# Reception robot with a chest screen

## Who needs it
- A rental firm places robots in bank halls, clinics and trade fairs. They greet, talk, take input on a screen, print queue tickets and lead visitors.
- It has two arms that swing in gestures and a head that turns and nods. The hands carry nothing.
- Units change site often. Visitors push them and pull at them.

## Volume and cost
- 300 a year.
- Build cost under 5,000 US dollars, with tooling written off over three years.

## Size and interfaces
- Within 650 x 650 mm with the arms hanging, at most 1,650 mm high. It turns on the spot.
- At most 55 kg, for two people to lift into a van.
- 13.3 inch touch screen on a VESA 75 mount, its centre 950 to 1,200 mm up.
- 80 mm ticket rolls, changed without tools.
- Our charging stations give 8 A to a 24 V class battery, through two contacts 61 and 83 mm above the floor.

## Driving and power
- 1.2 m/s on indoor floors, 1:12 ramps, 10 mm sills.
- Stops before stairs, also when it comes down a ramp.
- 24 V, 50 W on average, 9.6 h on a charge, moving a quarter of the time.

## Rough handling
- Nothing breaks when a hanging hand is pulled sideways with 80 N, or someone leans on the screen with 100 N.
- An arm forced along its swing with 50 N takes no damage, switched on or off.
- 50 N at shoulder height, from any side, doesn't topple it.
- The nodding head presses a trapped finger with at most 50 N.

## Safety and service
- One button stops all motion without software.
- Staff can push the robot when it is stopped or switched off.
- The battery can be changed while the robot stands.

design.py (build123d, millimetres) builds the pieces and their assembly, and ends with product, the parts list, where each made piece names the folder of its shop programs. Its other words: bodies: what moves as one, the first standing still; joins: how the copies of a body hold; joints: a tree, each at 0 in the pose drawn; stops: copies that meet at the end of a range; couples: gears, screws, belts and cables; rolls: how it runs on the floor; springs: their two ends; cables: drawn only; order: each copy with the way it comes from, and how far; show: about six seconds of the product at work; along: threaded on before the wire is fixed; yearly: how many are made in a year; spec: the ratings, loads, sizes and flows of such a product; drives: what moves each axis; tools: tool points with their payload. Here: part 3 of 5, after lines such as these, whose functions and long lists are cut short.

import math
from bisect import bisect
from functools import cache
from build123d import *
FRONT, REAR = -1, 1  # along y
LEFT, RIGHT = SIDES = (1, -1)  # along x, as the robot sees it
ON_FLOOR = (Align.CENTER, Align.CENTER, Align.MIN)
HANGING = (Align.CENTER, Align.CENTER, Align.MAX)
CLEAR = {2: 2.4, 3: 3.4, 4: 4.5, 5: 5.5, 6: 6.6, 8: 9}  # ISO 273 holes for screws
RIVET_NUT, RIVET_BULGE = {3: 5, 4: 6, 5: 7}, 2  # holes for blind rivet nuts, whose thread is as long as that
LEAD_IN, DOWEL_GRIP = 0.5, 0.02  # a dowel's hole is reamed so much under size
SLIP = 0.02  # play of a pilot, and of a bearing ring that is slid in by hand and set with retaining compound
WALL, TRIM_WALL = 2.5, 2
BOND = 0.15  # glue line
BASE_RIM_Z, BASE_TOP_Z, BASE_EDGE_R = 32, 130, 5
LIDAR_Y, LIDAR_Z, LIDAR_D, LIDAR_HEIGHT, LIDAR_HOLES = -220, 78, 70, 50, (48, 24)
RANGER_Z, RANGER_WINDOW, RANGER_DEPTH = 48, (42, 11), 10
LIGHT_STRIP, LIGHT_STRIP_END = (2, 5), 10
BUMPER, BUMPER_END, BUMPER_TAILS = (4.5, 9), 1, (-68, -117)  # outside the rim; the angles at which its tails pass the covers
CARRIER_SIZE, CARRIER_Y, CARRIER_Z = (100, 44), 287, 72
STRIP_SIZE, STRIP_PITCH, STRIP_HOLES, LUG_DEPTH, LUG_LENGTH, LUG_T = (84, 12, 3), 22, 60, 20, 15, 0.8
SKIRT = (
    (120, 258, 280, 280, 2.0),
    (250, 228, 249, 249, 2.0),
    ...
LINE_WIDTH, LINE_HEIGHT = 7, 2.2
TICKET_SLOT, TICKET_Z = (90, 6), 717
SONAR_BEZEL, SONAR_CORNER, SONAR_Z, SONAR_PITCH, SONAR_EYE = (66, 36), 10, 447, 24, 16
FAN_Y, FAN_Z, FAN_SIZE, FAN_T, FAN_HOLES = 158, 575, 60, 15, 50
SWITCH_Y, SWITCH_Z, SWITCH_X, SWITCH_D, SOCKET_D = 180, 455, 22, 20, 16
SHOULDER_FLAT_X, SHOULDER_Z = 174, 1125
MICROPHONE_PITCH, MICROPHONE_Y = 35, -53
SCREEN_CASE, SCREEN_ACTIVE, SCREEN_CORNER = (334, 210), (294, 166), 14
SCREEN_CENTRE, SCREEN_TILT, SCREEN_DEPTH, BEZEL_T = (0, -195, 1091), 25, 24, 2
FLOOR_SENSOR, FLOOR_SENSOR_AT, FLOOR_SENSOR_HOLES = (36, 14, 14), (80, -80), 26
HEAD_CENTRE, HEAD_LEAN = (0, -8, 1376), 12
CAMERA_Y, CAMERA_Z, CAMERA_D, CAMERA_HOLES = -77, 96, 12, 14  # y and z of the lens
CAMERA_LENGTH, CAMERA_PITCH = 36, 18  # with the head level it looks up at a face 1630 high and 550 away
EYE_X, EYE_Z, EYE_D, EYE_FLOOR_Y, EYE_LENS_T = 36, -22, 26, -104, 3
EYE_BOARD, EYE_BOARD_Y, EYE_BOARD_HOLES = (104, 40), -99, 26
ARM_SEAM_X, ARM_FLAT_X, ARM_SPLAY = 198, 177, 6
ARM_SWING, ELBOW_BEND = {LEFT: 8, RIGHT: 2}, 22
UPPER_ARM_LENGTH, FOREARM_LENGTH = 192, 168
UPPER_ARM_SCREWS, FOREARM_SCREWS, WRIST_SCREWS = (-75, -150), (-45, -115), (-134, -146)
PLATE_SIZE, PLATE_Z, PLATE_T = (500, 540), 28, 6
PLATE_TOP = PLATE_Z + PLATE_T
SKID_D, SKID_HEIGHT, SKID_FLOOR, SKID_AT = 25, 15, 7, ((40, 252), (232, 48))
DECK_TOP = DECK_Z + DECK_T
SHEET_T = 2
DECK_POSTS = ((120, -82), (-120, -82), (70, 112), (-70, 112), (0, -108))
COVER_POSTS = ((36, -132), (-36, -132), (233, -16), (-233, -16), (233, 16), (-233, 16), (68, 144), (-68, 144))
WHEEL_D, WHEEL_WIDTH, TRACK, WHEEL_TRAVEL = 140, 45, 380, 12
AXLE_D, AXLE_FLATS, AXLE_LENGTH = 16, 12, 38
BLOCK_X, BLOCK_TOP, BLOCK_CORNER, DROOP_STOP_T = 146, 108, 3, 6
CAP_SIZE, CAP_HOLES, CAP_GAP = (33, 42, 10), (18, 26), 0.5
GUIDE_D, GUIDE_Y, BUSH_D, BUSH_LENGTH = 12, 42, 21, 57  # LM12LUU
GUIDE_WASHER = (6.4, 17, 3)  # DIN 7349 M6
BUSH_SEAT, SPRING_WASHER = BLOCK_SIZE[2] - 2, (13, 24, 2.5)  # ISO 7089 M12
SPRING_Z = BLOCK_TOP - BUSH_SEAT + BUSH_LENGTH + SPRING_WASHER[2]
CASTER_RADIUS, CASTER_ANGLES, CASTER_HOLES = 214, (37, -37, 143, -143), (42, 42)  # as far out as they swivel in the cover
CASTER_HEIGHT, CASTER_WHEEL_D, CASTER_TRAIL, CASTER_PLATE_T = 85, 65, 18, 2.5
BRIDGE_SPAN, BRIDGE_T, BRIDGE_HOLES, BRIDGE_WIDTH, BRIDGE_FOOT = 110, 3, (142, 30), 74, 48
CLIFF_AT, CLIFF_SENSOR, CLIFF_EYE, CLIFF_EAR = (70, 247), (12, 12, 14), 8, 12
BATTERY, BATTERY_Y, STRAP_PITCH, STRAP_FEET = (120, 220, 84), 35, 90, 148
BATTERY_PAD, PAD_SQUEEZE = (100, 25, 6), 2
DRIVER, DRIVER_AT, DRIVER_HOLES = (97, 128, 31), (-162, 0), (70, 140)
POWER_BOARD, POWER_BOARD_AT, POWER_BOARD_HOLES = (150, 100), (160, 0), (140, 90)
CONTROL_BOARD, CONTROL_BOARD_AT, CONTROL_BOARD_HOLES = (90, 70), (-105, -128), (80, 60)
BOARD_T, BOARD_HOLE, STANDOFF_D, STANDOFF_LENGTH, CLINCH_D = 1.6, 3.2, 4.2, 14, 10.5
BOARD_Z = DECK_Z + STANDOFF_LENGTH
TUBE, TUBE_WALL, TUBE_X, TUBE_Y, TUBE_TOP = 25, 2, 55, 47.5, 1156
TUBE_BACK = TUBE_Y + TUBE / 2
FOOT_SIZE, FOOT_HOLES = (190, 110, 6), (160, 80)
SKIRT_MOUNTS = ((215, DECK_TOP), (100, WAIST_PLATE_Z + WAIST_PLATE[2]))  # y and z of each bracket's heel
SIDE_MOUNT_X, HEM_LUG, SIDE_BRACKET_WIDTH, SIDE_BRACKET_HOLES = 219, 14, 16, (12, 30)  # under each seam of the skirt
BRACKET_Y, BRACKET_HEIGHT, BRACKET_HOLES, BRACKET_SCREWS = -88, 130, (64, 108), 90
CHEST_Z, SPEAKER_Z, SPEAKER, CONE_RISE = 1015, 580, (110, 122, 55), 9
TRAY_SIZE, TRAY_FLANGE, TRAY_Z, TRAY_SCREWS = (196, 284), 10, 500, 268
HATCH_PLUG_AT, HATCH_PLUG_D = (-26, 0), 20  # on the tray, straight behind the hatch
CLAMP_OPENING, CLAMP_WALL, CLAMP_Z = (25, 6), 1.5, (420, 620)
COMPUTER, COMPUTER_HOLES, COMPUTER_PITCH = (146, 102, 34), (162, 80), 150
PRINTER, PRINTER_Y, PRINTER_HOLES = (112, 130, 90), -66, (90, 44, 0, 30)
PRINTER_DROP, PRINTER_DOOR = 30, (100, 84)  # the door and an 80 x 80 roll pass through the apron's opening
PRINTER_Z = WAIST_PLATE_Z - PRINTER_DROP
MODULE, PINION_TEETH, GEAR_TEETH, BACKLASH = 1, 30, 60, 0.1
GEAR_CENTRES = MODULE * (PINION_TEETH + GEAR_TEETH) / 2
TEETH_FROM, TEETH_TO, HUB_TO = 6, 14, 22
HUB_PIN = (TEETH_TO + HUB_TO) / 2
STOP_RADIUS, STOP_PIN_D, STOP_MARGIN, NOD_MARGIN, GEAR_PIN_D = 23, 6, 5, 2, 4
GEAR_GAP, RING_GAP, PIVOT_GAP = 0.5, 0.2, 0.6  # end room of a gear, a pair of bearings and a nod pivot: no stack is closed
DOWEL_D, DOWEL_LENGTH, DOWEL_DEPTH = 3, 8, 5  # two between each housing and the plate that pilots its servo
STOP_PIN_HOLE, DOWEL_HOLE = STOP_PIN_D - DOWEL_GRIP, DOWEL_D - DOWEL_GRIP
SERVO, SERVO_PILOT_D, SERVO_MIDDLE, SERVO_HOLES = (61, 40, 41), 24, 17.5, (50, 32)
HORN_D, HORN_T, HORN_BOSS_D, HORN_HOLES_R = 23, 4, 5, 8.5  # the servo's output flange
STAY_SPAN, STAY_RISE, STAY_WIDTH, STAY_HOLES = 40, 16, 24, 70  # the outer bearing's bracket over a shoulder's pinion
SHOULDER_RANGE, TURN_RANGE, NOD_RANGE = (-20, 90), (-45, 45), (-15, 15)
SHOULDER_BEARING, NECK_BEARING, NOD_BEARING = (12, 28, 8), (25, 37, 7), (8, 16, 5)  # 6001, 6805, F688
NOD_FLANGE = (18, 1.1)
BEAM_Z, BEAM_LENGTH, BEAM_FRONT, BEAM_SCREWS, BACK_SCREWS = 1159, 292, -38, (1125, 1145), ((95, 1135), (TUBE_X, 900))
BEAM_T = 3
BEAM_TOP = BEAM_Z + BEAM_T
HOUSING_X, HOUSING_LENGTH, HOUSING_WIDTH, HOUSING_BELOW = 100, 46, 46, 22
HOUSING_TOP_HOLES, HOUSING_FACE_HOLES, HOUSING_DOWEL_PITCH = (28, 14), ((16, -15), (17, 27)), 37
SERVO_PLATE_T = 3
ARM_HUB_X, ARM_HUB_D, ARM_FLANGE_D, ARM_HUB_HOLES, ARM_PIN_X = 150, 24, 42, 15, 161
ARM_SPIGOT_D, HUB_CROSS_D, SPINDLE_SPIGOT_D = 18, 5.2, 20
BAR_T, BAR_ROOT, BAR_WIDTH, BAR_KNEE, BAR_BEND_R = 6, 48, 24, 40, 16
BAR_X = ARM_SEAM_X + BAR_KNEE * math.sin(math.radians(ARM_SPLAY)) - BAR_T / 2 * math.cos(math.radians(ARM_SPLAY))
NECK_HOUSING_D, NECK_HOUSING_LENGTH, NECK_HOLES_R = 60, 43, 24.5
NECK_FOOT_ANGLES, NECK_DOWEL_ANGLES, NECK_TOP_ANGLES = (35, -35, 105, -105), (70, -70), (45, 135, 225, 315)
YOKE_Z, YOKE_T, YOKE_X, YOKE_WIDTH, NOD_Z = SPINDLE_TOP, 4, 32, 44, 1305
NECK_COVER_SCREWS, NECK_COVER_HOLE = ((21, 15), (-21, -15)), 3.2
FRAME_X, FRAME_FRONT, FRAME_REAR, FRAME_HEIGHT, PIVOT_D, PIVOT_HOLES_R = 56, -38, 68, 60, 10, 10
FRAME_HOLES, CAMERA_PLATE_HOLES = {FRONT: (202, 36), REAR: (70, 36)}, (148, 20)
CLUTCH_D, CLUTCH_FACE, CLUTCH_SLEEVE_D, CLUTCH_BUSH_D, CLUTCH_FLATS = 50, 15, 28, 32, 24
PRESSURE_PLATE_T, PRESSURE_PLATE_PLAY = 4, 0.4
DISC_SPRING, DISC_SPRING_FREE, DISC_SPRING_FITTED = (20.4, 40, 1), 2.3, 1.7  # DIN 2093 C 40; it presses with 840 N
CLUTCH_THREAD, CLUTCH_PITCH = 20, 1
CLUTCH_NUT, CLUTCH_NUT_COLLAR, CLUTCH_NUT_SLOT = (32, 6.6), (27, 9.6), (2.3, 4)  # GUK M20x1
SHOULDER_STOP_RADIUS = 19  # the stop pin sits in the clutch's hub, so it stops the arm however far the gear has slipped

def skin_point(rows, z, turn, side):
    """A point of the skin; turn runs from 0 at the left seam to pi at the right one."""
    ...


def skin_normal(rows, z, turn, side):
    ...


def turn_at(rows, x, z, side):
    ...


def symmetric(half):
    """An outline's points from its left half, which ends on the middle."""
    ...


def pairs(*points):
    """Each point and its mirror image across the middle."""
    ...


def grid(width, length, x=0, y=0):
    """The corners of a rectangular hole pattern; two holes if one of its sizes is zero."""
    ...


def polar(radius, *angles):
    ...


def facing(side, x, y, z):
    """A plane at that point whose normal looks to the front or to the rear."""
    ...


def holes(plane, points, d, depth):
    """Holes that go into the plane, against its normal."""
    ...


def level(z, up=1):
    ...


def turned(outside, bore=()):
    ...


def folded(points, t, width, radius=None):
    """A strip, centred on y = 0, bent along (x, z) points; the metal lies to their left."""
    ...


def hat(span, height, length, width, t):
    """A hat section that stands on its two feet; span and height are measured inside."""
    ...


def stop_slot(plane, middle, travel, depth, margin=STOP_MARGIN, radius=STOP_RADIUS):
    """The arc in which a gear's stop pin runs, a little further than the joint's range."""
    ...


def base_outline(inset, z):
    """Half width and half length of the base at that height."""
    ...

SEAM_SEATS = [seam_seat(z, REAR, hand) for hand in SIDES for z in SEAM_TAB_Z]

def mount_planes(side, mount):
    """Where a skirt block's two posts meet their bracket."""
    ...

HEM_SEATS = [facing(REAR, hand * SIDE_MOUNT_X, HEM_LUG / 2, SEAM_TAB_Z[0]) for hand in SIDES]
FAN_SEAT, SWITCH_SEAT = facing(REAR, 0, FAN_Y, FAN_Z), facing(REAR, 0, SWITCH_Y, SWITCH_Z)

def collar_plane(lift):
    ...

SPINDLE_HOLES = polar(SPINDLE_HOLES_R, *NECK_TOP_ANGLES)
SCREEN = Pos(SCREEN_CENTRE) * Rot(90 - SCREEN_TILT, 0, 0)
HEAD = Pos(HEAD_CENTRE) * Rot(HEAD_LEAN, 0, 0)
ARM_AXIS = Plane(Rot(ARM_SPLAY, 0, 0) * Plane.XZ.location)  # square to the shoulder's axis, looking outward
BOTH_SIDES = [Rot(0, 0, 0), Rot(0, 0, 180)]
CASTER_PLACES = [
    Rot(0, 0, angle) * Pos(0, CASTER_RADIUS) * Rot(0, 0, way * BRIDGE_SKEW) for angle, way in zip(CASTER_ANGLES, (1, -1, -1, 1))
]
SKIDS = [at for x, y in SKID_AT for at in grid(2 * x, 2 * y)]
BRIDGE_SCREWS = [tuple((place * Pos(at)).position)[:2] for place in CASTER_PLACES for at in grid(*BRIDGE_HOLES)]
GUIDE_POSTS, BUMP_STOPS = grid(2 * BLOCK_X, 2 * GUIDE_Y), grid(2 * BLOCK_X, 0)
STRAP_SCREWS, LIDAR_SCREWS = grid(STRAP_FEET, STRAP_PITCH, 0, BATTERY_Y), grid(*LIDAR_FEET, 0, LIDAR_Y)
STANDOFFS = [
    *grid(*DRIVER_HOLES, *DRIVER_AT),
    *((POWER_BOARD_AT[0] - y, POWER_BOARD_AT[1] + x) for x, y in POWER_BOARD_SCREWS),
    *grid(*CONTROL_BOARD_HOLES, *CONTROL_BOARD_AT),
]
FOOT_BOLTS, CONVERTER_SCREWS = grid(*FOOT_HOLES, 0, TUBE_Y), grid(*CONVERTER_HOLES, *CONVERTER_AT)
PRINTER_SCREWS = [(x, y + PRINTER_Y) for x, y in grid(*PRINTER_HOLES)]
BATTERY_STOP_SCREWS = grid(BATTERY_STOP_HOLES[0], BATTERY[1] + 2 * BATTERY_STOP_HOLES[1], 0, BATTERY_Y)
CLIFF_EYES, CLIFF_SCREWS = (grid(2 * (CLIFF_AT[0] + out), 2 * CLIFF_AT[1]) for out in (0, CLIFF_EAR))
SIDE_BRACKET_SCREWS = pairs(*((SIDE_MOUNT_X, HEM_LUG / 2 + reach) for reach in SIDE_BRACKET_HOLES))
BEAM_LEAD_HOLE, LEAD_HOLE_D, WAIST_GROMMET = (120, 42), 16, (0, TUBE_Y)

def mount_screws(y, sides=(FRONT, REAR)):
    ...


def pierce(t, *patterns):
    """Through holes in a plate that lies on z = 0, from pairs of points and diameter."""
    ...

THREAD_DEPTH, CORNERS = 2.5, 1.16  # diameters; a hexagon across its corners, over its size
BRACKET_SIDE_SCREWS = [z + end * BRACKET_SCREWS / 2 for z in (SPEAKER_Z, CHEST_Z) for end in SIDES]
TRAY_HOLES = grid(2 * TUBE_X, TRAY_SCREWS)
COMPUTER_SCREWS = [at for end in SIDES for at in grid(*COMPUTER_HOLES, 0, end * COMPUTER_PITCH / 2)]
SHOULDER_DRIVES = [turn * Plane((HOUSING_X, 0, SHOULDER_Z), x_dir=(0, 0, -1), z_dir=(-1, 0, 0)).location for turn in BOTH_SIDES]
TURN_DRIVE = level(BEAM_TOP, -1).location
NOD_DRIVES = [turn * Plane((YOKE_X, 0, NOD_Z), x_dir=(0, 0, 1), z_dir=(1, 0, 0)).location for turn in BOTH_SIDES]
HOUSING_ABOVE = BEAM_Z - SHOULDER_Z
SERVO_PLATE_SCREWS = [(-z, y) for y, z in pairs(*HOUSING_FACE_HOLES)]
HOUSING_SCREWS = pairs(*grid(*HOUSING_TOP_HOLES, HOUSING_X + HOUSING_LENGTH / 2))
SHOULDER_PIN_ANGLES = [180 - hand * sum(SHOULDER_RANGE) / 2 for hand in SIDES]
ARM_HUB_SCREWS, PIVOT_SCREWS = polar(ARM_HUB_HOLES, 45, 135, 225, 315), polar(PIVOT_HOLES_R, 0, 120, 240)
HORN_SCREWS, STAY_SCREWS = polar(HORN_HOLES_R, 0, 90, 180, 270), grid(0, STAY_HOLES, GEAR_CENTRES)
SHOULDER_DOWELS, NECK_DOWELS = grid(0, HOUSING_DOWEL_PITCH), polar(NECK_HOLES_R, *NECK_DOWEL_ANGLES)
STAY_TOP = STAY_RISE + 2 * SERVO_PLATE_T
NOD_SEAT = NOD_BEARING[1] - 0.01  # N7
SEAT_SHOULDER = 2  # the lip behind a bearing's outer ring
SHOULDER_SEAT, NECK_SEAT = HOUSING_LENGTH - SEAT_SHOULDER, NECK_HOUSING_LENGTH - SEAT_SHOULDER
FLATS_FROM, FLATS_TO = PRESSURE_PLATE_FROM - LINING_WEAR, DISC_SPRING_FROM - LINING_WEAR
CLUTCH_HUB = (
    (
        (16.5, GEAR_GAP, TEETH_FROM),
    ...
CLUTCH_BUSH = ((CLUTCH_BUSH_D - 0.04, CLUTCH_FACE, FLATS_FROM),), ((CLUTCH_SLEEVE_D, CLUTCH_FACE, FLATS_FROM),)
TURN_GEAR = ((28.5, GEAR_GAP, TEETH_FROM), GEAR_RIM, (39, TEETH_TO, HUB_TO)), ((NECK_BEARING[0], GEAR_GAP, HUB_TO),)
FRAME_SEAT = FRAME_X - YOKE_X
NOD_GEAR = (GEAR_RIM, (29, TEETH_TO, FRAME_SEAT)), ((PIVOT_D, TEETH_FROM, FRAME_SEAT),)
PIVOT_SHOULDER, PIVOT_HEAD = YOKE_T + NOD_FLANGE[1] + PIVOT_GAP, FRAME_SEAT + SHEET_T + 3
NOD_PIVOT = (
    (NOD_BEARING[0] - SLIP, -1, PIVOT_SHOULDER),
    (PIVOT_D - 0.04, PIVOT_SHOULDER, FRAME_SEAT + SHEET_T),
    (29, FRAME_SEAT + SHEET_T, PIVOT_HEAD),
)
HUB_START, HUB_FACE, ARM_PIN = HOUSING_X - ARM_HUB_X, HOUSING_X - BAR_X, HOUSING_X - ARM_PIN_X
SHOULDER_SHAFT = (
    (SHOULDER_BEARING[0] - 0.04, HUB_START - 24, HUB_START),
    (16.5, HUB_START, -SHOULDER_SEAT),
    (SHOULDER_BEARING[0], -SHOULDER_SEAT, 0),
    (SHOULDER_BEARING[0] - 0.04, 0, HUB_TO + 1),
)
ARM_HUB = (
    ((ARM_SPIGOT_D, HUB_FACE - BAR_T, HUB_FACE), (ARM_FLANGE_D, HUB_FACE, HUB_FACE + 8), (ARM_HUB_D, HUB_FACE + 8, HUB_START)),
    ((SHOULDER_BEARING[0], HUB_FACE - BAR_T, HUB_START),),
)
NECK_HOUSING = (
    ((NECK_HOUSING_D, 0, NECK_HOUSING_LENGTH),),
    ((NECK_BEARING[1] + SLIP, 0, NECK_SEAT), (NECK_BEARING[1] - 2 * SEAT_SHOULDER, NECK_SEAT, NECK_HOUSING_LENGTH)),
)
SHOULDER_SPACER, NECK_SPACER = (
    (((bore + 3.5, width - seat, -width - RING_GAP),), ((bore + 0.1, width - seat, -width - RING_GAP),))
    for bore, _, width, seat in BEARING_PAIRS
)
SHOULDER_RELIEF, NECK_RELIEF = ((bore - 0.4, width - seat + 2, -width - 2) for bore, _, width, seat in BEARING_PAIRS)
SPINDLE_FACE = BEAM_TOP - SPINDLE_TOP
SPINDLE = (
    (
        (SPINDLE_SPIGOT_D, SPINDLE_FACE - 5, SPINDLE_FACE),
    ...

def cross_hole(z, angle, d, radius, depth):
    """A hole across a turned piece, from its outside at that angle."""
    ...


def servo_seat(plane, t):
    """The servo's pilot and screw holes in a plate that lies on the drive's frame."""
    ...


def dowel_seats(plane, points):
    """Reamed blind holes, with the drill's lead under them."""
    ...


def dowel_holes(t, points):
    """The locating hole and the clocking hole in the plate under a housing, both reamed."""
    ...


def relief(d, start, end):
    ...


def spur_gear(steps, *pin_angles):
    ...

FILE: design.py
def make_clutch_hub():
    """Pinned to the shoulder shaft; its flange has a stop pin's hole for either arm, its sleeve two flats for the pressure plate."""
    stop_pins = polar(SHOULDER_STOP_RADIUS, *SHOULDER_PIN_ANGLES)
    with BuildPart() as hub:
        add(turned(*CLUTCH_HUB))
        with BuildSketch(level(FLATS_FROM)):
            Rectangle(CLUTCH_D, CLUTCH_D)
            Rectangle(CLUTCH_D, CLUTCH_FLATS, mode=Mode.SUBTRACT)
        extrude(amount=FLATS_TO - FLATS_FROM, mode=Mode.SUBTRACT)
        add(holes(level(CLUTCH_FACE), stop_pins, STOP_PIN_HOLE, CLUTCH_FACE), mode=Mode.SUBTRACT)
        add(cross_hole(HUB_PIN, 90, GEAR_PIN_D, 15, 30), mode=Mode.SUBTRACT)
    return hub.part


def make_clutch_bush():
    """Centres the gear and both linings, and covers the hub's spring pin."""
    return turned(*CLUTCH_BUSH)


def make_pressure_plate():
    """Slides on the hub's flats, so that a slipping gear turns neither spring nor nut."""
    with BuildPart() as plate:
        with BuildSketch():
            Circle(CLUTCH_D / 2)
        extrude(amount=PRESSURE_PLATE_T)
        with BuildSketch():
            Circle((CLUTCH_SLEEVE_D + PRESSURE_PLATE_PLAY) / 2)
            Rectangle(CLUTCH_D, CLUTCH_FLATS + PRESSURE_PLATE_PLAY, mode=Mode.INTERSECT)
        extrude(amount=PRESSURE_PLATE_T, mode=Mode.SUBTRACT)
    return plate.part


def make_turn_gear():
    with BuildPart() as gear:
        add(spur_gear(TURN_GEAR, 180))
        add(cross_hole(HUB_PIN, 90, GEAR_PIN_D, 20, 40), mode=Mode.SUBTRACT)
    return gear.part


def make_nod_gear():
    with BuildPart() as gear:
        add(spur_gear(NOD_GEAR, 0))
        add(holes(level(FRAME_SEAT), PIVOT_SCREWS, 3, 9), mode=Mode.SUBTRACT)
    return gear.part


def make_shoulder_housing():
    seat = SHOULDER_BEARING[1]
    with BuildPart() as housing:
        with Locations(((HOUSING_BELOW - HOUSING_ABOVE) / 2, 0)):
            Box(HOUSING_BELOW + HOUSING_ABOVE, HOUSING_WIDTH, HOUSING_LENGTH, align=HANGING)
        fillet(housing.edges().filter_by(Axis.Z), BLOCK_CORNER)
        Hole(seat / 2 - SEAT_SHOULDER)
        CounterSinkHole((seat + SLIP) / 2, seat / 2 + LEAD_IN, SHOULDER_SEAT, 90)
        add(dowel_seats(level(0), SHOULDER_DOWELS), mode=Mode.SUBTRACT)
        add(holes(level(0), SERVO_PLATE_SCREWS, 4, 4 * THREAD_DEPTH), mode=Mode.SUBTRACT)
        top = Plane((-HOUSING_ABOVE, 0, -HOUSING_LENGTH / 2), x_dir=(0, 0, 1), z_dir=(-1, 0, 0))
        add(holes(top, grid(*HOUSING_TOP_HOLES), 5, 5 * THREAD_DEPTH), mode=Mode.SUBTRACT)
    return housing.part


def make_shoulder_spacer():
    return turned(*SHOULDER_SPACER)


def make_neck_spacer():
    return turned(*NECK_SPACER)


def make_servo_plate():
    length = HOUSING_ABOVE - 1 + GEAR_CENTRES + SERVO_MIDDLE + SERVO[0] / 2
    with BuildPart() as plate:
        with BuildSketch() as outline:
            with Locations((1 - HOUSING_ABOVE, 0)):
                RectangleRounded(length, HOUSING_WIDTH + 8, 5, align=(Align.MIN, Align.CENTER))
            with Locations((GEAR_CENTRES, 0)):
                RectangleRounded(STAY_WIDTH, STAY_HOLES + 18, 5)
            fillet([v for v in outline.vertices() if abs(abs(v.X - GEAR_CENTRES) - STAY_WIDTH / 2) < 0.1 and abs(v.Y) < STAY_HOLES / 2], 3)
            Circle(SHOULDER_BEARING[1] / 2 - SEAT_SHOULDER, mode=Mode.SUBTRACT)
        extrude(amount=SERVO_PLATE_T)
        add(servo_seat(Plane.XY, SERVO_PLATE_T), mode=Mode.SUBTRACT)
        add(pierce(SERVO_PLATE_T, (SERVO_PLATE_SCREWS, CLEAR[4]), (STAY_SCREWS, RIVET_NUT[4])), mode=Mode.SUBTRACT)
        add(dowel_holes(SERVO_PLATE_T, SHOULDER_DOWELS), mode=Mode.SUBTRACT)
        add(stop_slot(level(SERVO_PLATE_T), 180, SHOULDER_RANGE, SERVO_PLATE_T, radius=SHOULDER_STOP_RADIUS), mode=Mode.SUBTRACT)
    return plate.part


def make_pinion_stay():
    """Carries the pinion's outer bearing, which centres it before its screws are tightened."""
    t = SERVO_PLATE_T
    with BuildPart() as stay:
        add(hat(STAY_SPAN, STAY_RISE, STAY_HOLES + 14, STAY_WIDTH, t))
        add(pierce(STAY_RISE + t, (grid(STAY_HOLES, 0), CLEAR[4] + 0.5), ([(0, 0)], NOD_SEAT)), mode=Mode.SUBTRACT)
    return stay.part


def make_shoulder_shaft():
    with BuildPart() as shaft:
        add(turned(SHOULDER_SHAFT))
        add(relief(*SHOULDER_RELIEF), mode=Mode.SUBTRACT)
        add(cross_hole(HUB_PIN, 90, GEAR_PIN_D, 7, 14), mode=Mode.SUBTRACT)
        add(cross_hole(ARM_PIN, 180, 5, 7, 14), mode=Mode.SUBTRACT)
    return shaft.part


HUB_SPOTFACE = (10, ARM_HUB_D / 2 - 1.5)  # diameter, and its floor's distance from the axis


def make_arm_hub():
    with BuildPart() as hub:
        add(turned(*ARM_HUB))
        add(holes(level(HUB_FACE, -1), ARM_HUB_SCREWS, 4, 8), mode=Mode.SUBTRACT)
        add(cross_hole(ARM_PIN, 180, HUB_CROSS_D, ARM_HUB_D, 2 * ARM_HUB_D), mode=Mode.SUBTRACT)
        add(cross_hole(ARM_PIN, 180, HUB_SPOTFACE[0], HUB_SPOTFACE[1] + 3, 3), mode=Mode.SUBTRACT)
    return hub.part


def elbow(hand):
    return Pos(0, 0, -UPPER_ARM_LENGTH) * Rot(0, hand * ELBOW_BEND, 0)


def arm_bar(hand):
    """The bone of the arm: a pad on the hub, one bend under it, and a dog-leg at the elbow."""
    seat = ARM_AXIS.offset(BAR_X - ARM_SEAM_X)
    knee = seat.from_local_coords((0, -BAR_KNEE * math.cos(math.radians(ARM_SPLAY)) - BAR_T / 2 * math.sin(math.radians(ARM_SPLAY))))
    top, wrist = seat.from_local_coords((0, 40)), WRIST_SCREWS[1] - 7
    forearm = Plane(elbow(hand) * Plane.XZ.location)
    with BuildPart() as outline:
        with BuildSketch(seat):
            RectangleRounded(BAR_ROOT, BAR_ROOT, 14)
        with BuildSketch(Plane.XZ):
            Polygon(*symmetric([(BAR_WIDTH / 2, -UPPER_ARM_LENGTH), (BAR_ROOT / 2, -BAR_KNEE - 20), (BAR_ROOT / 2, 0)]), align=None)
        with BuildSketch(forearm):
            Rectangle(BAR_WIDTH, -wrist, align=(Align.CENTER, Align.MAX))
            Circle(BAR_WIDTH / 2 + 2)
        extrude(amount=12, both=True)
    with BuildPart() as bar:
        add(Rot(0, 0, 90) * folded([(knee.Y, -400), (knee.Y, knee.Z), (top.Y, top.Z)], BAR_T, 200, BAR_BEND_R))
        add(outline.part, mode=Mode.INTERSECT)
        add(holes(seat.offset(BAR_T), ARM_HUB_SCREWS, CLEAR[4], BAR_T), mode=Mode.SUBTRACT)
        add(holes(seat.offset(BAR_T), [(0, 0)], ARM_SPIGOT_D + 0.2, BAR_T), mode=Mode.SUBTRACT)
        for plane, heights in ((Plane.XZ, UPPER_ARM_SCREWS), (forearm, FOREARM_SCREWS + WRIST_SCREWS)):
            add(holes(plane.offset(BAR_T), [(0, z) for z in heights], CLEAR[3], 2 * BAR_T), mode=Mode.SUBTRACT)
    return bar.part


def make_left_arm_bar():
    return arm_bar(LEFT)


def make_right_arm_bar():
    return arm_bar(RIGHT)


def make_shoulder_beam():
    profile = [(BEAM_FRONT, -11), (BEAM_FRONT, 0), (TUBE_BACK, 0), (TUBE_BACK, -44)]
    flange, seat = facing(REAR, 0, TUBE_BACK + BEAM_T, -BEAM_Z), level(BEAM_T, -1)
    with BuildPart() as beam:
        add(Rot(0, 0, 90) * folded(profile, BEAM_T, BEAM_LENGTH))
        add(pierce(BEAM_T, (HOUSING_SCREWS, CLEAR[5]), ([BEAM_LEAD_HOLE], LEAD_HOLE_D)), mode=Mode.SUBTRACT)
        add(pierce(BEAM_T, (polar(NECK_HOLES_R, *NECK_FOOT_ANGLES), CLEAR[4])), mode=Mode.SUBTRACT)
        add(dowel_holes(BEAM_T, NECK_DOWELS), mode=Mode.SUBTRACT)
        add(pierce(BEAM_T, ([(0, 0)], NECK_BEARING[1] - 2 * SEAT_SHOULDER)), mode=Mode.SUBTRACT)
        add([*servo_seat(seat, BEAM_T), stop_slot(level(BEAM_T), 180, TURN_RANGE, BEAM_T)], mode=Mode.SUBTRACT)
        add(holes(flange, pairs(*((TUBE_X, z) for z in BEAM_SCREWS)), CLEAR[5], BEAM_T), mode=Mode.SUBTRACT)
        add(holes(flange, pairs(BACK_SCREWS[0]), RIVET_NUT[4], BEAM_T), mode=Mode.SUBTRACT)
        add(holes(flange, [(0, BEAM_TOP - HUB_PIN)], 8, BEAM_T), mode=Mode.SUBTRACT)  # the way of the turn gear's rear pin
    return beam.part


def make_neck_housing():
    with BuildPart() as housing:
        add(turned(*NECK_HOUSING))
        add(dowel_seats(level(0, -1), NECK_DOWELS), mode=Mode.SUBTRACT)
        add(holes(level(0, -1), polar(NECK_HOLES_R, *NECK_FOOT_ANGLES), 4, 4 * THREAD_DEPTH), mode=Mode.SUBTRACT)
        add(holes(level(NECK_HOUSING_LENGTH), polar(NECK_HOLES_R, *NECK_TOP_ANGLES), 3, 3 * THREAD_DEPTH), mode=Mode.SUBTRACT)
    return housing.part


def make_neck_spindle():
    with BuildPart() as spindle:
        add(turned(*SPINDLE))
        add(holes(level(SPINDLE_FACE, -1), SPINDLE_HOLES, 3, 6), mode=Mode.SUBTRACT)
        add(relief(*NECK_RELIEF), mode=Mode.SUBTRACT)
        add(cross_hole(HUB_PIN, 90, GEAR_PIN_D, 15, 30), mode=Mode.SUBTRACT)
    return spindle.part


def make_neck_yoke():
    axis, outside = NOD_Z - YOKE_Z, YOKE_X + YOKE_T
    tall = axis + GEAR_CENTRES + SERVO_MIDDLE + SERVO[0] / 2 + 1
    seat = Plane(Pos(0, 0, -YOKE_Z) * NOD_DRIVES[0])
    with BuildPart() as yoke:
        add(folded([(-outside, axis + 16), (-outside, 0), (outside, 0), (outside, tall)], YOKE_T, YOKE_WIDTH, 5))
        fillet(yoke.edges().filter_by(Axis.X).filter_by_position(Axis.Z, axis, tall + 1), 5)
        add(pierce(YOKE_T, (SPINDLE_HOLES, CLEAR[3]), ([(0, 0)], SPINDLE_SPIGOT_D + 0.2)), mode=Mode.SUBTRACT)
        add(pierce(YOKE_T, (NECK_COVER_SCREWS, NECK_COVER_HOLE)), mode=Mode.SUBTRACT)
        add(holes(seat.offset(YOKE_T), [(0, 0)], NOD_SEAT, 2 * outside), mode=Mode.SUBTRACT)
        add([*servo_seat(seat, YOKE_T), stop_slot(seat.offset(YOKE_T), 0, NOD_RANGE, YOKE_T, NOD_MARGIN)], mode=Mode.SUBTRACT)
    return yoke.part


def make_nod_pivot():
    with BuildPart() as pivot:
        add(turned(NOD_PIVOT))
        add(holes(level(PIVOT_HEAD), PIVOT_SCREWS, CLEAR[3], 3), mode=Mode.SUBTRACT)
    return pivot.part


def make_head_frame():
    """A hat section with an ear on each leg for the nod pivots; it lies as the helmet does."""
    pivot, idler = (Plane(HEAD.inverse() * drive).offset(FRAME_SEAT + SHEET_T) for drive in NOD_DRIVES)
    depth, length = FRAME_REAR - FRAME_FRONT - SHEET_T, FRAME_HOLES[FRONT][0] + 14
    with BuildPart() as frame:
        add(Pos(0, FRAME_FRONT, 0) * Rot(-90, 0, 0) * hat(2 * FRAME_X, depth, length, 200, SHEET_T))
        with BuildSketch(Plane.YZ):
            Rectangle(200, FRAME_HEIGHT)
            with Locations((pivot.origin.Y, pivot.origin.Z / 2)):
                SlotCenterToCenter(-pivot.origin.Z, 36, rotation=90)
        extrude(amount=length, both=True, mode=Mode.INTERSECT)
        add(holes(pivot, [(0, 0)], PIVOT_D + 0.2, length), mode=Mode.SUBTRACT)
        add(holes(pivot, PIVOT_SCREWS, CLEAR[3], SHEET_T), mode=Mode.SUBTRACT)
        add(holes(idler, PIVOT_SCREWS, RIVET_NUT[3], SHEET_T), mode=Mode.SUBTRACT)
        wings = facing(FRONT, 0, FRAME_FRONT, 0)
        add(holes(wings, grid(*FRAME_HOLES[FRONT]), CLEAR[4], SHEET_T), mode=Mode.SUBTRACT)
        add(holes(wings, grid(*CAMERA_PLATE_HOLES), RIVET_NUT[3], SHEET_T), mode=Mode.SUBTRACT)
        add(holes(facing(REAR, 0, FRAME_REAR, 0), grid(*FRAME_HOLES[REAR]), RIVET_NUT[4], SHEET_T), mode=Mode.SUBTRACT)
    return frame.part


CAMERA_SEAT = Pos(0, CAMERA_Z, FRAME_FRONT - CAMERA_Y) * Rot(-HEAD_LEAN - CAMERA_PITCH, 0, 0) * Pos(0, 0, -CAMERA_LENGTH)


def make_camera_plate():
    """A bar across the head frame, with a tongue that is bent forward and then back, to aim the camera upward."""
    half, bar, tongue, seat = CAMERA_PLATE_HOLES[0] / 2 + 7, 17, 13, Plane(CAMERA_SEAT)
    knee, top = (seat.from_local_coords((0, along, -SHEET_T)) for along in (-18, 11))
    with BuildPart() as plate:
        add(Rot(0, 0, 90) * folded([(-2 * bar, 0), (2 * bar, 0), (knee.Y, knee.Z), (top.Y, top.Z)], SHEET_T, 2 * half + 2))
        with BuildSketch() as outline:
            Polygon(*symmetric([(half, -bar), (half, bar), (tongue, bar), (tongue, 2 * CAMERA_Z)]), align=None)
            fillet(outline.vertices(), 5)
        extrude(amount=CAMERA_LENGTH, both=True, mode=Mode.INTERSECT)
        fillet(plate.edges().filter_by(Axis(seat.origin, seat.z_dir)).group_by(Axis.Y)[-1], 3)
        add(pierce(SHEET_T, (grid(*CAMERA_PLATE_HOLES), CLEAR[3])), mode=Mode.SUBTRACT)
        add(holes(seat, grid(CAMERA_HOLES, 0), CLEAR[2], SHEET_T), mode=Mode.SUBTRACT)
    return plate.part


# ---------------------------------------------------------------- Bought parts


def lathe_shape(*points):
    """A round part from its (r, z) outline."""
    with BuildPart() as part:
        with BuildSketch(Plane.XZ):
            Polygon(*points, align=None)
        revolve(axis=Axis.Z)
    return part.part


def sleeve(bore, d, z0, z1):
    return lathe_shape((bore / 2, z0), (d / 2, z0), (d / 2, z1), (bore / 2, z1))


@cache
def standard_screw(name):
    kind, size = name.split()
    d, length = map(float, size.lstrip("M").split("x"))
    r = d / 2
    cap = {2: 3.8, 3: 5.5, 4: 7, 5: 8.5, 6: 10, 8: 13}.get(d, 0) / 2
    head = {
        "ISO4762": [(r, 0), (cap, 0), (cap, 0.9 * d), (0.9 * cap, d)],
        "ISO7380": [(r, 0), (0.95 * d, 0), (0.95 * d, 0.08 * d), (0.8 * d, 0.3 * d), (0.45 * d, 0.55 * d)],
        "ISO10642": [(r, -0.62 * d), (1.12 * d, 0)],
        "ISO4026": [(r, 0)],
        "TAPPING": [(r, 0), (0.95 * d, 0), (0.95 * d, 0.48 * d), (0.62 * d, 0.83 * d)],
    }[kind]
    tip = (0.1 * d, 0.8 * d) if kind == "TAPPING" else (0.39 * d, 0.11 * d)
    with BuildPart() as screw:
        add(lathe_shape((0, -length), (tip[0], -length), (r, tip[1] - length), *head, (0, head[-1][1])))
        with BuildSketch(level(head[-1][1])):
            RegularPolygon(d * (0.46 if kind == "ISO4762" else 0.3), 6)
        extrude(amount=-0.4 * d, mode=Mode.SUBTRACT)
    return screw.part


def dowel(d, length):
    return turned(((d, 0, length),))


def spring_pin(length):
    return turned(((GEAR_PIN_D, 0, length),)) - sleeve(0, 2.4, 0, length)


def bearing_rings(bore, d, width, flange=None):
    part_line = bore + 0.32 * (d - bore)
    with BuildPart() as outer:
        add(sleeve(part_line + 0.4, d, 0, width))
        if flange:
            add(sleeve(d, flange[0], width - flange[1], width))
    return sleeve(bore, part_line, 0, width), outer.part


def hub_motor():
    """Stator with its axle, rotor and tyre, about x from the wheel's middle."""
    half, lying = WHEEL_WIDTH / 2, Rot(0, 90, 0)
    with BuildPart() as stator:
        add([lying * sleeve(0, AXLE_D, -half - AXLE_LENGTH, half - 4), lying * sleeve(0, 92, -13, 13)])
        with Locations(*((-half - AXLE_LENGTH / 2 - 2, 0, up * (AXLE_FLATS / 2 + 2)) for up in SIDES)):
            Box(AXLE_LENGTH, AXLE_D, 4, mode=Mode.SUBTRACT)
    with BuildPart() as rotor:
        add(lying * sleeve(0, 110, -half, half))
        add([lying * sleeve(0, AXLE_D + 0.1, -half, half - 3.9), lying * sleeve(0, 93, -13.1, 13.1)], mode=Mode.SUBTRACT)
    with BuildPart() as tyre:
        Cylinder(WHEEL_D / 2, WHEEL_WIDTH, rotation=(0, 90, 0))
        fillet(tyre.edges().filter_by(GeomType.CIRCLE), 9)
        Cylinder(55, WHEEL_WIDTH, rotation=(0, 90, 0), mode=Mode.SUBTRACT)
    return stator.part, rotor.part, tyre.part


CASTER_AXLE = (0, CASTER_TRAIL, CASTER_WHEEL_D / 2 - CASTER_HEIGHT)


def caster():
    """Plate, fork and wheel, hanging from z = 0."""
    axle = Pos(CASTER_AXLE) * Rot(0, 90, 0)
    with BuildPart() as plate:
        with BuildSketch():
            RectangleRounded(54, 54, 6)
        extrude(amount=-CASTER_PLATE_T)
        add([sleeve(0, 34, -7, -CASTER_PLATE_T), sleeve(0, 10, -13, -7), sleeve(0, 18, -15, -12.1)])
        add(holes(level(0), grid(*CASTER_HOLES), CLEAR[5], 3), mode=Mode.SUBTRACT)
    with BuildPart() as fork:
        with BuildSketch(Plane.YZ):
            Polygon((-10, -8), (CASTER_TRAIL - 7, CASTER_AXLE[2] - 7), (CASTER_TRAIL + 9, CASTER_AXLE[2] - 7), (12, -8), align=None)
        extrude(amount=13, both=True)
        Box(20.4, 80, 120, mode=Mode.SUBTRACT)
        add([sleeve(10.1, 36, -12, -7.05), axle * sleeve(0, 6, -14, 14)])
    with BuildPart() as wheel:
        add(axle * sleeve(0, CASTER_WHEEL_D, -10, 10))
        fillet(wheel.edges().filter_by(GeomType.CIRCLE), 5)
        add(axle * sleeve(0, 6.1, -10, 10), mode=Mode.SUBTRACT)
    return plate.part, fork.part, wheel.part


def skid():
    """On z = 0, with a cone that rides up on what it meets."""
    r, bore, well = SKID_D / 2, CLEAR[5] / 2, 5.2
    return lathe_shape(
        (bore, 0), (r, 0), (r, SKID_HEIGHT - 4), (r - 4, SKID_HEIGHT), (well, SKID_HEIGHT), (well, SKID_FLOOR), (bore, SKID_FLOOR)
    )


def shroud(plane, size):
    """The rim of a keyed socket on a unit's case."""
    with BuildPart() as rim:
        with BuildSketch(plane):
            Rectangle(size[0] + 2, size[1] + 2)
            Rectangle(*size, mode=Mode.SUBTRACT)
            Rectangle(2, size[1], align=(Align.CENTER, Align.MIN), mode=Mode.SUBTRACT)
        extrude(amount=2)
    return rim.part


SERVO_PORTS = [Plane((SERVO_MIDDLE + SERVO[0] / 2, y, -SERVO[2] / 2), x_dir=(0, 1, 0), z_dir=(1, 0, 0)) for y in (9, -9)]


def servo():
    """Case with its two bus sockets, and output shaft with its flange."""
    horn = TEETH_FROM - HORN_T
    with BuildPart() as case:
        with Locations((SERVO_MIDDLE, 0)):
            Box(*SERVO, align=HANGING)
        fillet(case.edges().filter_by(Axis.Z), 3)
        Cylinder((SERVO_PILOT_D - SLIP) / 2, horn - 0.5, align=ON_FLOOR)
        add([shroud(port, (11, 7)) for port in SERVO_PORTS])
        add(holes(level(0), grid(*SERVO_HOLES, SERVO_MIDDLE), 3, 8), mode=Mode.SUBTRACT)
        add([sleeve(0, 12.1, -14.1, horn), sleeve(0, 20.2, -10.1, -5.9)], mode=Mode.SUBTRACT)
    with BuildPart() as shaft:
        add(turned(((12, -14, horn), (HORN_D, horn, TEETH_FROM), (HORN_BOSS_D - SLIP, TEETH_FROM, TEETH_FROM + 4))))
        add(sleeve(0, 20, -10, -6))
        add(holes(level(TEETH_FROM), HORN_SCREWS, 3, HORN_T), mode=Mode.SUBTRACT)
    return case.part, shaft.part


def boxed_unit(size, ears=None, pattern=(), hole=0, fins=0):
    """A cased unit on z = 0, with its mounting flange and cooling grooves."""
    with BuildPart() as unit:
        Box(*size, align=ON_FLOOR)
        fillet(unit.edges().filter_by(Axis.Z), 3)
        if fins:
            with Locations((0, 0, size[2])), GridLocations(size[0] / (fins + 1), 0, fins, 1):
                Box(4, size[1], 8, mode=Mode.SUBTRACT)
        if ears:
            Box(*ears, SHEET_T, align=ON_FLOOR)
            add(pierce(SHEET_T, (grid(*pattern), hole)), mode=Mode.SUBTRACT)
    return unit.part


ANTENNA_AT = (62, COMPUTER[1] / 2, 16)
PORT_HEIGHT = 16
COMPUTER_PORTS = {  # each edge of the case: the way that it looks, and its sockets along it
    edge: [Plane(Vector(*way) * reach + Vector(way[1], -way[0]) * at + Vector(0, 0, PORT_HEIGHT), (-way[1], way[0], 0), way) for at in row]
    for edge, way, reach, row in (
        ("top", (0, 1, 0), COMPUTER[1] / 2, range(42, -43, -12)),
        ("bottom", (0, -1, 0), COMPUTER[1] / 2, (-20, 40)),
        ("left", (-1, 0, 0), COMPUTER[0] / 2, (-20, 20)),
        ("right", (1, 0, 0), COMPUTER[0] / 2, (0,)),
    )
}
DRIVER_PORTS = [Plane((DRIVER[0] / 2, y, PORT_HEIGHT), x_dir=(0, 1, 0), z_dir=(1, 0, 0)) for y in (8, -20, -40, -55)]


def motor_driver():
    with BuildPart() as unit:
        add(boxed_unit(DRIVER, (84, 150), DRIVER_HOLES, CLEAR[3], 8))
        add([shroud(port, (10, 9)) for port in DRIVER_PORTS])
    return unit.part


def computer():
    with BuildPart() as unit:
        add(boxed_unit(COMPUTER, (COMPUTER_HOLES[0] + 12, COMPUTER_HOLES[1] + 14), COMPUTER_HOLES, CLEAR[4], 13))
        add(holes(facing(REAR, *ANTENNA_AT), [(0, 0)], 6.35, 6), mode=Mode.SUBTRACT)  # SMA, 1/4-36
        add([shroud(port, (9, 7)) for row in COMPUTER_PORTS.values() for port in row])
    return unit.part


def battery():
    with BuildPart() as pack:
        Box(*BATTERY, align=ON_FLOOR)
        fillet(pack.edges(), 5)
    return pack.part


def battery_pad():
    """At its free thickness; the battery squeezes it by a third."""
    with BuildPart() as foam:
        Box(*BATTERY_PAD, align=ON_FLOOR)
    return foam.part


def lidar():
    r, top = LIDAR_D / 2, LIDAR_HEIGHT
    with BuildPart() as unit:
        add(lathe_shape((0, 0), (r, 0), (r, 27), (r - 2, 27), (r - 2, 28), (r, 28), (r, top - 2), (r - 2, top), (0, top)))
        add(holes(level(0, -1), grid(*LIDAR_HOLES), 3, 8), mode=Mode.SUBTRACT)
    return unit.part


def ranger():
    with BuildPart() as unit:
        with BuildSketch(level(-0.5)):
            SlotOverall(RANGER_WINDOW[0] - 10, RANGER_WINDOW[1] - 2 * BOND)
        extrude(amount=-4)
        with Locations((0, 0, -4.5)):
            Box(RANGER_WINDOW[0] + 4, RANGER_WINDOW[1] + 5, RANGER_DEPTH - 4.5, align=HANGING)
    return unit.part


def cliff_sensor():
    """It looks down through the bottom plate, beyond the castors."""
    with BuildPart() as unit:
        Box(*CLIFF_SENSOR, align=ON_FLOOR)
        Cylinder(CLIFF_EYE / 2, PLATE_T - 1, align=HANGING)
        with BuildSketch():
            SlotCenterPoint((CLIFF_EAR / 2, 0), (CLIFF_EAR, 0), 8)
        extrude(amount=4)
        add(pierce(4, ([(CLIFF_EAR, 0)], CLEAR[3])), mode=Mode.SUBTRACT)
    return unit.part

def rim_strip(inset, size, end):
    """The front half of a strip that follows the base's rim."""
    t, height = size
    with BuildPart() as strip:
        for depth, mode in ((inset, Mode.ADD), (inset + t, Mode.SUBTRACT)):
            for z in (BASE_RIM_Z, BASE_RIM_Z + height):
                with BuildSketch(level(z)):
                    Ellipse(*base_outline(depth, z)[::-1], rotation=90)
            loft(ruled=True, mode=mode)
        split(bisect_by=facing(FRONT, 0, -end, 0))
    return strip.part


def led_strip():
    """As it is stuck inside the rim of a base cover."""
    return rim_strip(WALL + BOND, LIGHT_STRIP, LIGHT_STRIP_END)


def bumper_strip():
    """As it is stuck round the outside, under the sensors' windows; the charging strips stand a little further out."""
    return rim_strip(-BOND - BUMPER[0], BUMPER, BUMPER_END)


def bead(points, side, count):
    """A length of trim strip, as it is laid on the skirt through (x, z) points."""
    course = Edge.make_spline([(200 * turn_at(SKIRT, x, z, side), z) for x, z in symmetric(points)])
    wires = []
    for k in range(count + 1):
        share = 0.002 + 0.996 * k / count
        here, ahead = course @ share, course @ share + course % share
        at = skin_point(SKIRT, here.Y, here.X / 200, side)
        normal = skin_normal(SKIRT, here.Y, here.X / 200, side)
        across = (skin_point(SKIRT, ahead.Y, ahead.X / 200, side) - at).cross(normal).normalized() * LINE_WIDTH / 2
        foot, top = at + normal * BOND, at + normal * (BOND + LINE_HEIGHT)
        wires.append(Wire.make_polygon([foot - across, foot + across, top + across * 0.45, top - across * 0.45]))
    with BuildPart() as strip:
        add(Solid.make_loft(wires))
    return strip.part


def sonar():
    with BuildPart() as unit:
        Box(46, 21, 4, align=HANGING)
        with Locations(*grid(SONAR_PITCH, 0)):
            Cylinder(SONAR_EYE / 2, 10, align=ON_FLOOR)
    return unit.part


def speaker():
    with BuildPart() as unit:
        add(boxed_unit(SPEAKER))
        cone = lathe_shape((0, -8), (14, -14), (46, -2), (50, -2), (50, 0), (0, 0))
        add(Pos(0, CONE_RISE, SPEAKER[2]) * cone, mode=Mode.SUBTRACT)
        add(holes(level(0, -1), grid(*BRACKET_HOLES), 4, 10), mode=Mode.SUBTRACT)
    return unit.part


def printer():
    with BuildPart() as unit:
        Box(*PRINTER, align=HANGING)
        fillet(unit.edges().filter_by(Axis.X).group_by(Axis.Z)[0].sort_by(Axis.Y)[-1], 42)  # round the paper roll
        with Locations((0, -PRINTER[1] / 2, -PRINTER[2] / 2)):
            Box(PRINTER_DOOR[0], 4, PRINTER_DOOR[1])
        with Locations((0, -PRINTER[1] / 2, TICKET_Z - PRINTER_Z)):
            Box(TICKET_SLOT[0], 32, 12)
            Box(TICKET_SLOT[0] - 8, 32, 3, mode=Mode.SUBTRACT)
        add(holes(level(0), grid(*PRINTER_HOLES), 4, 9), mode=Mode.SUBTRACT)
    return unit.part


def printer_spacer():
    with BuildPart() as spacer:
        add([nut(4, 7, PRINTER_DROP), sleeve(0, 4, -8, PRINTER_DROP - 10)])
    return spacer.part


def fan():
    with BuildPart() as unit:
        with BuildSketch():
            RectangleRounded(FAN_SIZE, FAN_SIZE, 4)
            Circle(FAN_SIZE / 2 - 1.5, mode=Mode.SUBTRACT)
            Circle(12)
            with PolarLocations(20, 7):
                Rectangle(19, 1.5)
        extrude(amount=FAN_T)
        add(pierce(FAN_T, (grid(FAN_HOLES, FAN_HOLES), 3.5)), mode=Mode.SUBTRACT)
    return unit.part


def display():
    with BuildPart() as unit:
        with BuildSketch():
            RectangleRounded(*SCREEN_ACTIVE, 1)
        extrude(amount=-BEZEL_T - BOND)
        with Locations((0, 0, -BEZEL_T - BOND)):
            Box(SCREEN_ACTIVE[0] + 14, SCREEN_ACTIVE[1] + 18, 4.8, align=HANGING)
            with Locations((0, 12)):
                Box(56, 40, 15, align=HANGING)  # its driver board
    return unit.part


def camera():
    with BuildPart() as unit:
        Box(20, 20, 8, align=ON_FLOOR)
        Cylinder(CAMERA_D / 2, CAMERA_LENGTH, align=ON_FLOOR)
        fillet(unit.edges().sort_by(Axis.Z)[-1], 4)
        add(holes(level(0, -1), grid(CAMERA_HOLES, 0), 2, 6), mode=Mode.SUBTRACT)
    return unit.part


def floor_sensor():
    with BuildPart() as unit:
        Box(*FLOOR_SENSOR, align=HANGING)
        fillet(unit.edges().filter_by(Axis.Y).group_by(Axis.Z)[0], 3)
        add(holes(facing(FRONT, 0, -FLOOR_SENSOR[1] / 2, -8), grid(12, 0), 7, 1), mode=Mode.SUBTRACT)
        add(holes(level(0), grid(FLOOR_SENSOR_HOLES, 0), 3, 7), mode=Mode.SUBTRACT)
    return unit.part


def panel_part(d, length, *head):
    """A switch or socket with a threaded neck under z = 0, from the (r, z) outline of its head."""
    return lathe_shape((0, -length), (d / 2 - 1, -length), (d / 2 - 1, -12), (d / 2, -12), (d / 2, 0), *head, (0, head[-1][1]))


def panel_nut(d):
    return nut(d, d + 6, -4)


def ring_lug():
    with BuildPart() as lug:
        with BuildSketch():
            Circle(3.3)
            Rectangle(7, 3, align=(Align.MIN, Align.CENTER))
            Circle(1.6, mode=Mode.SUBTRACT)
        extrude(amount=-LUG_T)
        add(Pos(0, 0, -LUG_T / 2) * Rot(0, 90, 0) * sleeve(0, 5, 6, LUG_LENGTH))
    return lug.part


def cable_clamp():
    with BuildPart() as clamp:
        Box(*(size + 2 * CLAMP_WALL for size in CLAMP_OPENING), 20)
        Box(*CLAMP_OPENING, 20, mode=Mode.SUBTRACT)
    return clamp.part


def grommet(hole, t):
    r, lip = hole / 2, hole / 2 + (3 if hole > 20 else 2)
    return lathe_shape((r - 3, -2), (lip, -2), (lip, 0), (r, 0), (r, t), (lip, t), (lip, t + 2), (r - 3, t + 2))


def nut(d, across_flats, height):
    with BuildPart() as part:
        with BuildSketch():
            RegularPolygon(across_flats / 2, 6, major_radius=False)
            Circle(d / 2, mode=Mode.SUBTRACT)
        extrude(amount=height)
    return part.part


def slotted_nut():
    (d, height), (collar, top) = CLUTCH_NUT, CLUTCH_NUT_COLLAR
    with BuildPart() as part:
        add(turned(((d, 0, height), (collar, height, top))))
        Hole(CLUTCH_THREAD / 2)
        with PolarLocations(d / 2, 4):
            Box(*CLUTCH_NUT_SLOT, height, align=(Align.MAX, Align.CENTER, Align.MIN), mode=Mode.SUBTRACT)
    return part.part


def disc_spring():
    """As fitted, with its rim on z = 0."""
    (bore, d, t), top, land = DISC_SPRING, DISC_SPRING_FITTED, 0.4
    inner, outer = bore / 2, d / 2
    return lathe_shape((inner, top - t), (outer - land, 0), (outer, 0), (outer, t), (inner + land, top), (inner, top))


def rivet_nut(d, t):
    """As set in sheet of thickness t; without the thin head, which sinks flush"""
    hole, thread = RIVET_NUT[d], -t - RIVET_BULGE
    with BuildPart() as part:
        add([sleeve(d, hole, thread - hole, 0), sleeve(d, hole + RIVET_BULGE, thread, -t)])
        add(sleeve(0, d + 0.6, thread, 0), mode=Mode.SUBTRACT)
    return part.part


# ---------------------------------------------------------------- Where things stand


def on(plane, points):
    """Places on a plane, or in a placed frame."""
    frame = plane.location if isinstance(plane, Plane) else plane
    return [frame * Pos(at) for at in points]


def within(frames, places):
    return [frame * place for frame in frames for place in places]


HERE, FLIP = Location(), Rot(180, 0, 0)
SWINGS = [hand * ARM_SWING[hand] for hand in SIDES]
SHAFTS = [drive * Rot(0, 0, swing) for drive, swing in zip(SHOULDER_DRIVES, SWINGS)]
DRIVES = [*SHOULDER_DRIVES, TURN_DRIVE, NOD_DRIVES[0]]
DRIVE_PLATES = (SERVO_PLATE_T, SERVO_PLATE_T, BEAM_T, YOKE_T)
SERVOS = within(DRIVES, [Pos(GEAR_CENTRES, 0)])
PINIONS = [servo * Rot(0, 0, 90 - swing * GEAR_TEETH / PINION_TEETH) for servo, swing in zip(SERVOS, [*SWINGS, 0, 0])]
STOP_PINS = [
    gear * Rot(0, 0, angle) * Pos(radius, 0, 0.5)
    for gears, angles, radius in ((SHAFTS, SHOULDER_PIN_ANGLES, SHOULDER_STOP_RADIUS), (DRIVES[2:], (180, 0), STOP_RADIUS))
    for gear, angle in zip(gears, angles)
]
ARMS = [
    Pos(hand * ARM_SEAM_X, 0, SHOULDER_Z) * Rot(-ARM_SWING[hand], 0, 0) * Rot(0, 0, 90 * hand) * Rot(-ARM_SPLAY, 0, 0)
    for hand in SIDES
]
FOREARMS = [arm * elbow(hand) for arm, hand in zip(ARMS, SIDES)]
HANDS = within(FOREARMS, [Pos(0, 0, -FOREARM_LENGTH)])
WHEELS = within(BOTH_SIDES, [Pos(TRACK / 2, 0, WHEEL_D / 2)])
BLOCKS = within(BOTH_SIDES, [Pos(BLOCK_X, 0, BLOCK_TOP)])
GUIDES = within(BOTH_SIDES, on(level(PLATE_TOP), grid(0, 2 * GUIDE_Y, BLOCK_X)))
BUSHES, SPRINGS = (within(GUIDES, [Pos(0, 0, z - PLATE_TOP)]) for z in (BLOCK_TOP - BUSH_SEAT, SPRING_Z))
AXLE_CAPS = within(BOTH_SIDES, [Pos(BLOCK_X, 0, (WHEEL_D - AXLE_FLATS) / 2) * FLIP])
STRAPS = on(level(PLATE_TOP), grid(0, STRAP_PITCH, 0, BATTERY_Y))
BATTERY_STOPS = [Pos(0, BATTERY_Y + end * BATTERY[1] / 2, PLATE_TOP) * Rot(0, 0, 90 * end) for end in (REAR, FRONT)]
CLIFF_SENSORS = [Pos(x, y, PLATE_TOP) * BOTH_SIDES[x < 0] for x, y in CLIFF_EYES]
CASTER_PLATES = within(CASTER_PLACES, [Pos(0, 0, CASTER_HEIGHT) * Rot(0, 0, 45)])
CASTER_FORKS = [Pos(plate.position) for plate in CASTER_PLATES]
SHOULDER_BEARINGS = within(SHOULDER_DRIVES, [Pos(0, 0, -SHOULDER_BEARING[2] - RING_GAP), Pos(0, 0, -SHOULDER_SEAT)])
NECK_BEARINGS = [Pos(0, 0, BEAM_TOP + RING_GAP), Pos(0, 0, BEAM_TOP + NECK_SEAT - NECK_BEARING[2])]
NOD_BEARINGS, PINION_BEARINGS = (
    within(drives, [Pos(0, 0, face + NOD_FLANGE[1] - NOD_BEARING[2])])
    for drives, face in ((NOD_DRIVES, YOKE_T), (SERVOS[:2], STAY_TOP))
)
DOWELS = [
    *within(SHOULDER_DRIVES, on(level(-DOWEL_DEPTH), SHOULDER_DOWELS)),
    *within([TURN_DRIVE], on(level(-DOWEL_DEPTH), NECK_DOWELS)),
]
TURN_GEAR_PINS = [TURN_DRIVE * turn * Pos(0, TURN_GEAR[0][2][0] / 2, HUB_PIN) * Rot(90, 0, 0) for turn in BOTH_SIDES]
SKIRT_BRACKETS = [Pos(0, side * y, z) * Rot(0, 0, -90 * side) for side in (FRONT, REAR) for y, z in SKIRT_MOUNTS]
SIDE_BRACKETS = [Pos(hand * SIDE_MOUNT_X, HEM_LUG / 2, DECK_TOP) * Rot(0, 0, 90) for hand in SIDES]
CARRIER_FACE = facing(REAR, 0, CARRIER_Y, CARRIER_Z)
TERMINALS = on(CARRIER_FACE.offset(STRIP_SIZE[2]), grid(0, STRIP_PITCH, -STRIP_HOLES / 2))
LUGS = within(TERMINALS, [Pos(0, 0, -LUG_DEPTH)])
TRAY_BACK = facing(REAR, 0, TUBE_BACK + SHEET_T, TRAY_Z)
COMPUTERS = on(TRAY_BACK, grid(0, COMPUTER_PITCH))
POWER_PLACE = Pos(*POWER_BOARD_AT, BOARD_Z) * Rot(0, 0, 90)
CONTROL_PLACE = Pos(*CONTROL_BOARD_AT, BOARD_Z)
EYE_PLACE = HEAD * facing(FRONT, 0, EYE_BOARD_Y + BOARD_T, EYE_Z).location
CAMERA_PLATE = HEAD * facing(FRONT, 0, FRAME_FRONT, 0).location
CAMERA_PLACE = CAMERA_PLATE * CAMERA_SEAT
MICROPHONE_PLACE = collar_plane(-TRIM_WALL - BOND).location * Pos(0, MICROPHONE_Y - 1.5) * FLIP
EARS = [HEAD * Rot(0, 90 * hand, 0) for hand in SIDES]
CLAMP_AT = (0, TUBE_BACK - CLAMP_WALL - CLAMP_OPENING[1] / 2)
SWITCH_PLACE, SOCKET_PLACE = on(SWITCH_SEAT, grid(2 * SWITCH_X, 0))
HATCH_PLUG = TRAY_BACK.location * Pos(HATCH_PLUG_AT)
FLOOR_SENSOR_PLACE = SCREEN * Pos(*FLOOR_SENSOR_AT, -SCREEN_DEPTH)
DRIVER_PLACE = Pos(*DRIVER_AT, BOARD_Z)

SCREWS = {  # name: standard, places
    "Caster screw": ("ISO7380 M5x14", within(CASTER_PLATES, on(level(-CASTER_PLATE_T, -1), grid(*CASTER_HOLES)))),
    "Bridge screw": ("ISO4762 M4x8", on(level(PLATE_TOP + BRIDGE_T), BRIDGE_SCREWS)),
    "Post screw": ("ISO7380 M6x16", within(on(level(PLATE_Z), DECK_POSTS), [FLIP])),
    "Guide screw": ("ISO7380 M6x16", within(on(level(PLATE_Z), GUIDE_POSTS), [FLIP * Pos(0, 0, GUIDE_WASHER[2])])),
    "Skid screw": ("ISO7380 M5x12", on(level(PLATE_Z - SKID_FLOOR, -1), SKIDS)),
    "Cover post screw": ("ISO7380 M4x14", within(on(level(PLATE_Z), COVER_POSTS), [FLIP])),
    "Axle screw": ("ISO4762 M5x20", within(AXLE_CAPS, on(level(CAP_SIZE[2]), grid(*CAP_HOLES)))),
    "Strap screw": ("ISO4762 M4x8", on(level(PLATE_TOP + SHEET_T), STRAP_SCREWS)),
    "Battery stop screw": ("ISO4762 M4x8", on(level(PLATE_TOP + SHEET_T), BATTERY_STOP_SCREWS)),
    "Cliff sensor screw": ("ISO7380 M3x8", on(level(PLATE_TOP + 4), CLIFF_SCREWS)),
    "Lidar screw": ("ISO7380 M3x8", within(on(level(LIDAR_Z - SHEET_T), grid(*LIDAR_HOLES, 0, LIDAR_Y)), [FLIP])),
    "Lidar bracket screw": ("ISO7380 M4x8", on(level(PLATE_TOP + SHEET_T), LIDAR_SCREWS)),
    "Strip screw": ("ISO10642 M3x8", on(CARRIER_FACE.offset(STRIP_SIZE[2]), grid(0, STRIP_PITCH, STRIP_HOLES / 2))),
    "Terminal screw": ("ISO10642 M3x25", TERMINALS),
    "Cover screw": ("ISO7380 M4x10", on(level(BASE_TOP_Z), COVER_POSTS)),
    "Bump stop screw": ("ISO7380 M4x10", on(level(DECK_TOP), BUMP_STOPS)),
    "Deck screw": ("ISO7380 M6x16", on(level(DECK_TOP), [*DECK_POSTS, *GUIDE_POSTS])),
    "Driver screw": ("ISO7380 M3x8", on(level(BOARD_Z + SHEET_T), STANDOFFS[:4])),
    "Board screw": ("ISO7380 M3x8", on(level(BOARD_Z + BOARD_T), STANDOFFS[4:])),
    "Converter screw": ("ISO7380 M3x6", on(level(DECK_TOP + SHEET_T), CONVERTER_SCREWS)),
    "Column bolt": ("ISO4762 M8x16", on(level(DECK_TOP + FOOT_SIZE[2]), FOOT_BOLTS)),
    "Printer screw": ("ISO7380 M4x10", on(level(SKIRT_MOUNTS[1][1]), PRINTER_SCREWS)),
    "Speaker screw": ("ISO7380 M4x10", on(facing(REAR, 0, BRACKET_Y + SHEET_T, SPEAKER_Z), grid(*BRACKET_HOLES))),
    "Bracket screw": (
        "ISO7380 M5x12",
        [Pos(hand * (TUBE_X + TUBE / 2 + SHEET_T), TUBE_Y, z) * Rot(0, 90 * hand, 0) for hand in SIDES for z in BRACKET_SIDE_SCREWS],
    ),
    "Tray screw": ("ISO7380 M4x12", on(TRAY_BACK, TRAY_HOLES)),
    "Computer screw": ("ISO7380 M4x12", on(TRAY_BACK.offset(SHEET_T), COMPUTER_SCREWS)),
    "Skirt bracket screw": (
        "ISO7380 M3x6",
        [place for side in (FRONT, REAR) for y, z in SKIRT_MOUNTS for place in on(level(z + SHEET_T), mount_screws(y, [side]))],
    ),
    "Front skirt screw": (
        "ISO7380 M4x8",
        [plane.offset(-SHEET_T).location * FLIP for mount in SKIRT_MOUNTS for plane in mount_planes(FRONT, mount)],
    ),
    "Rear skirt screw": (
        "ISO7380 M4x12", [plane.offset(WALL).location for mount in SKIRT_MOUNTS for plane in mount_planes(REAR, mount)]
    ),
    "Side bracket screw": ("ISO7380 M3x6", on(level(DECK_TOP + SHEET_T), SIDE_BRACKET_SCREWS)),
    "Hem screw": ("ISO7380 M4x8", [seat.offset(SHEET_T).location for seat in HEM_SEATS]),
    "Seam screw": ("ISO7380 M3x8", [seat.location for seat in SEAM_SEATS]),
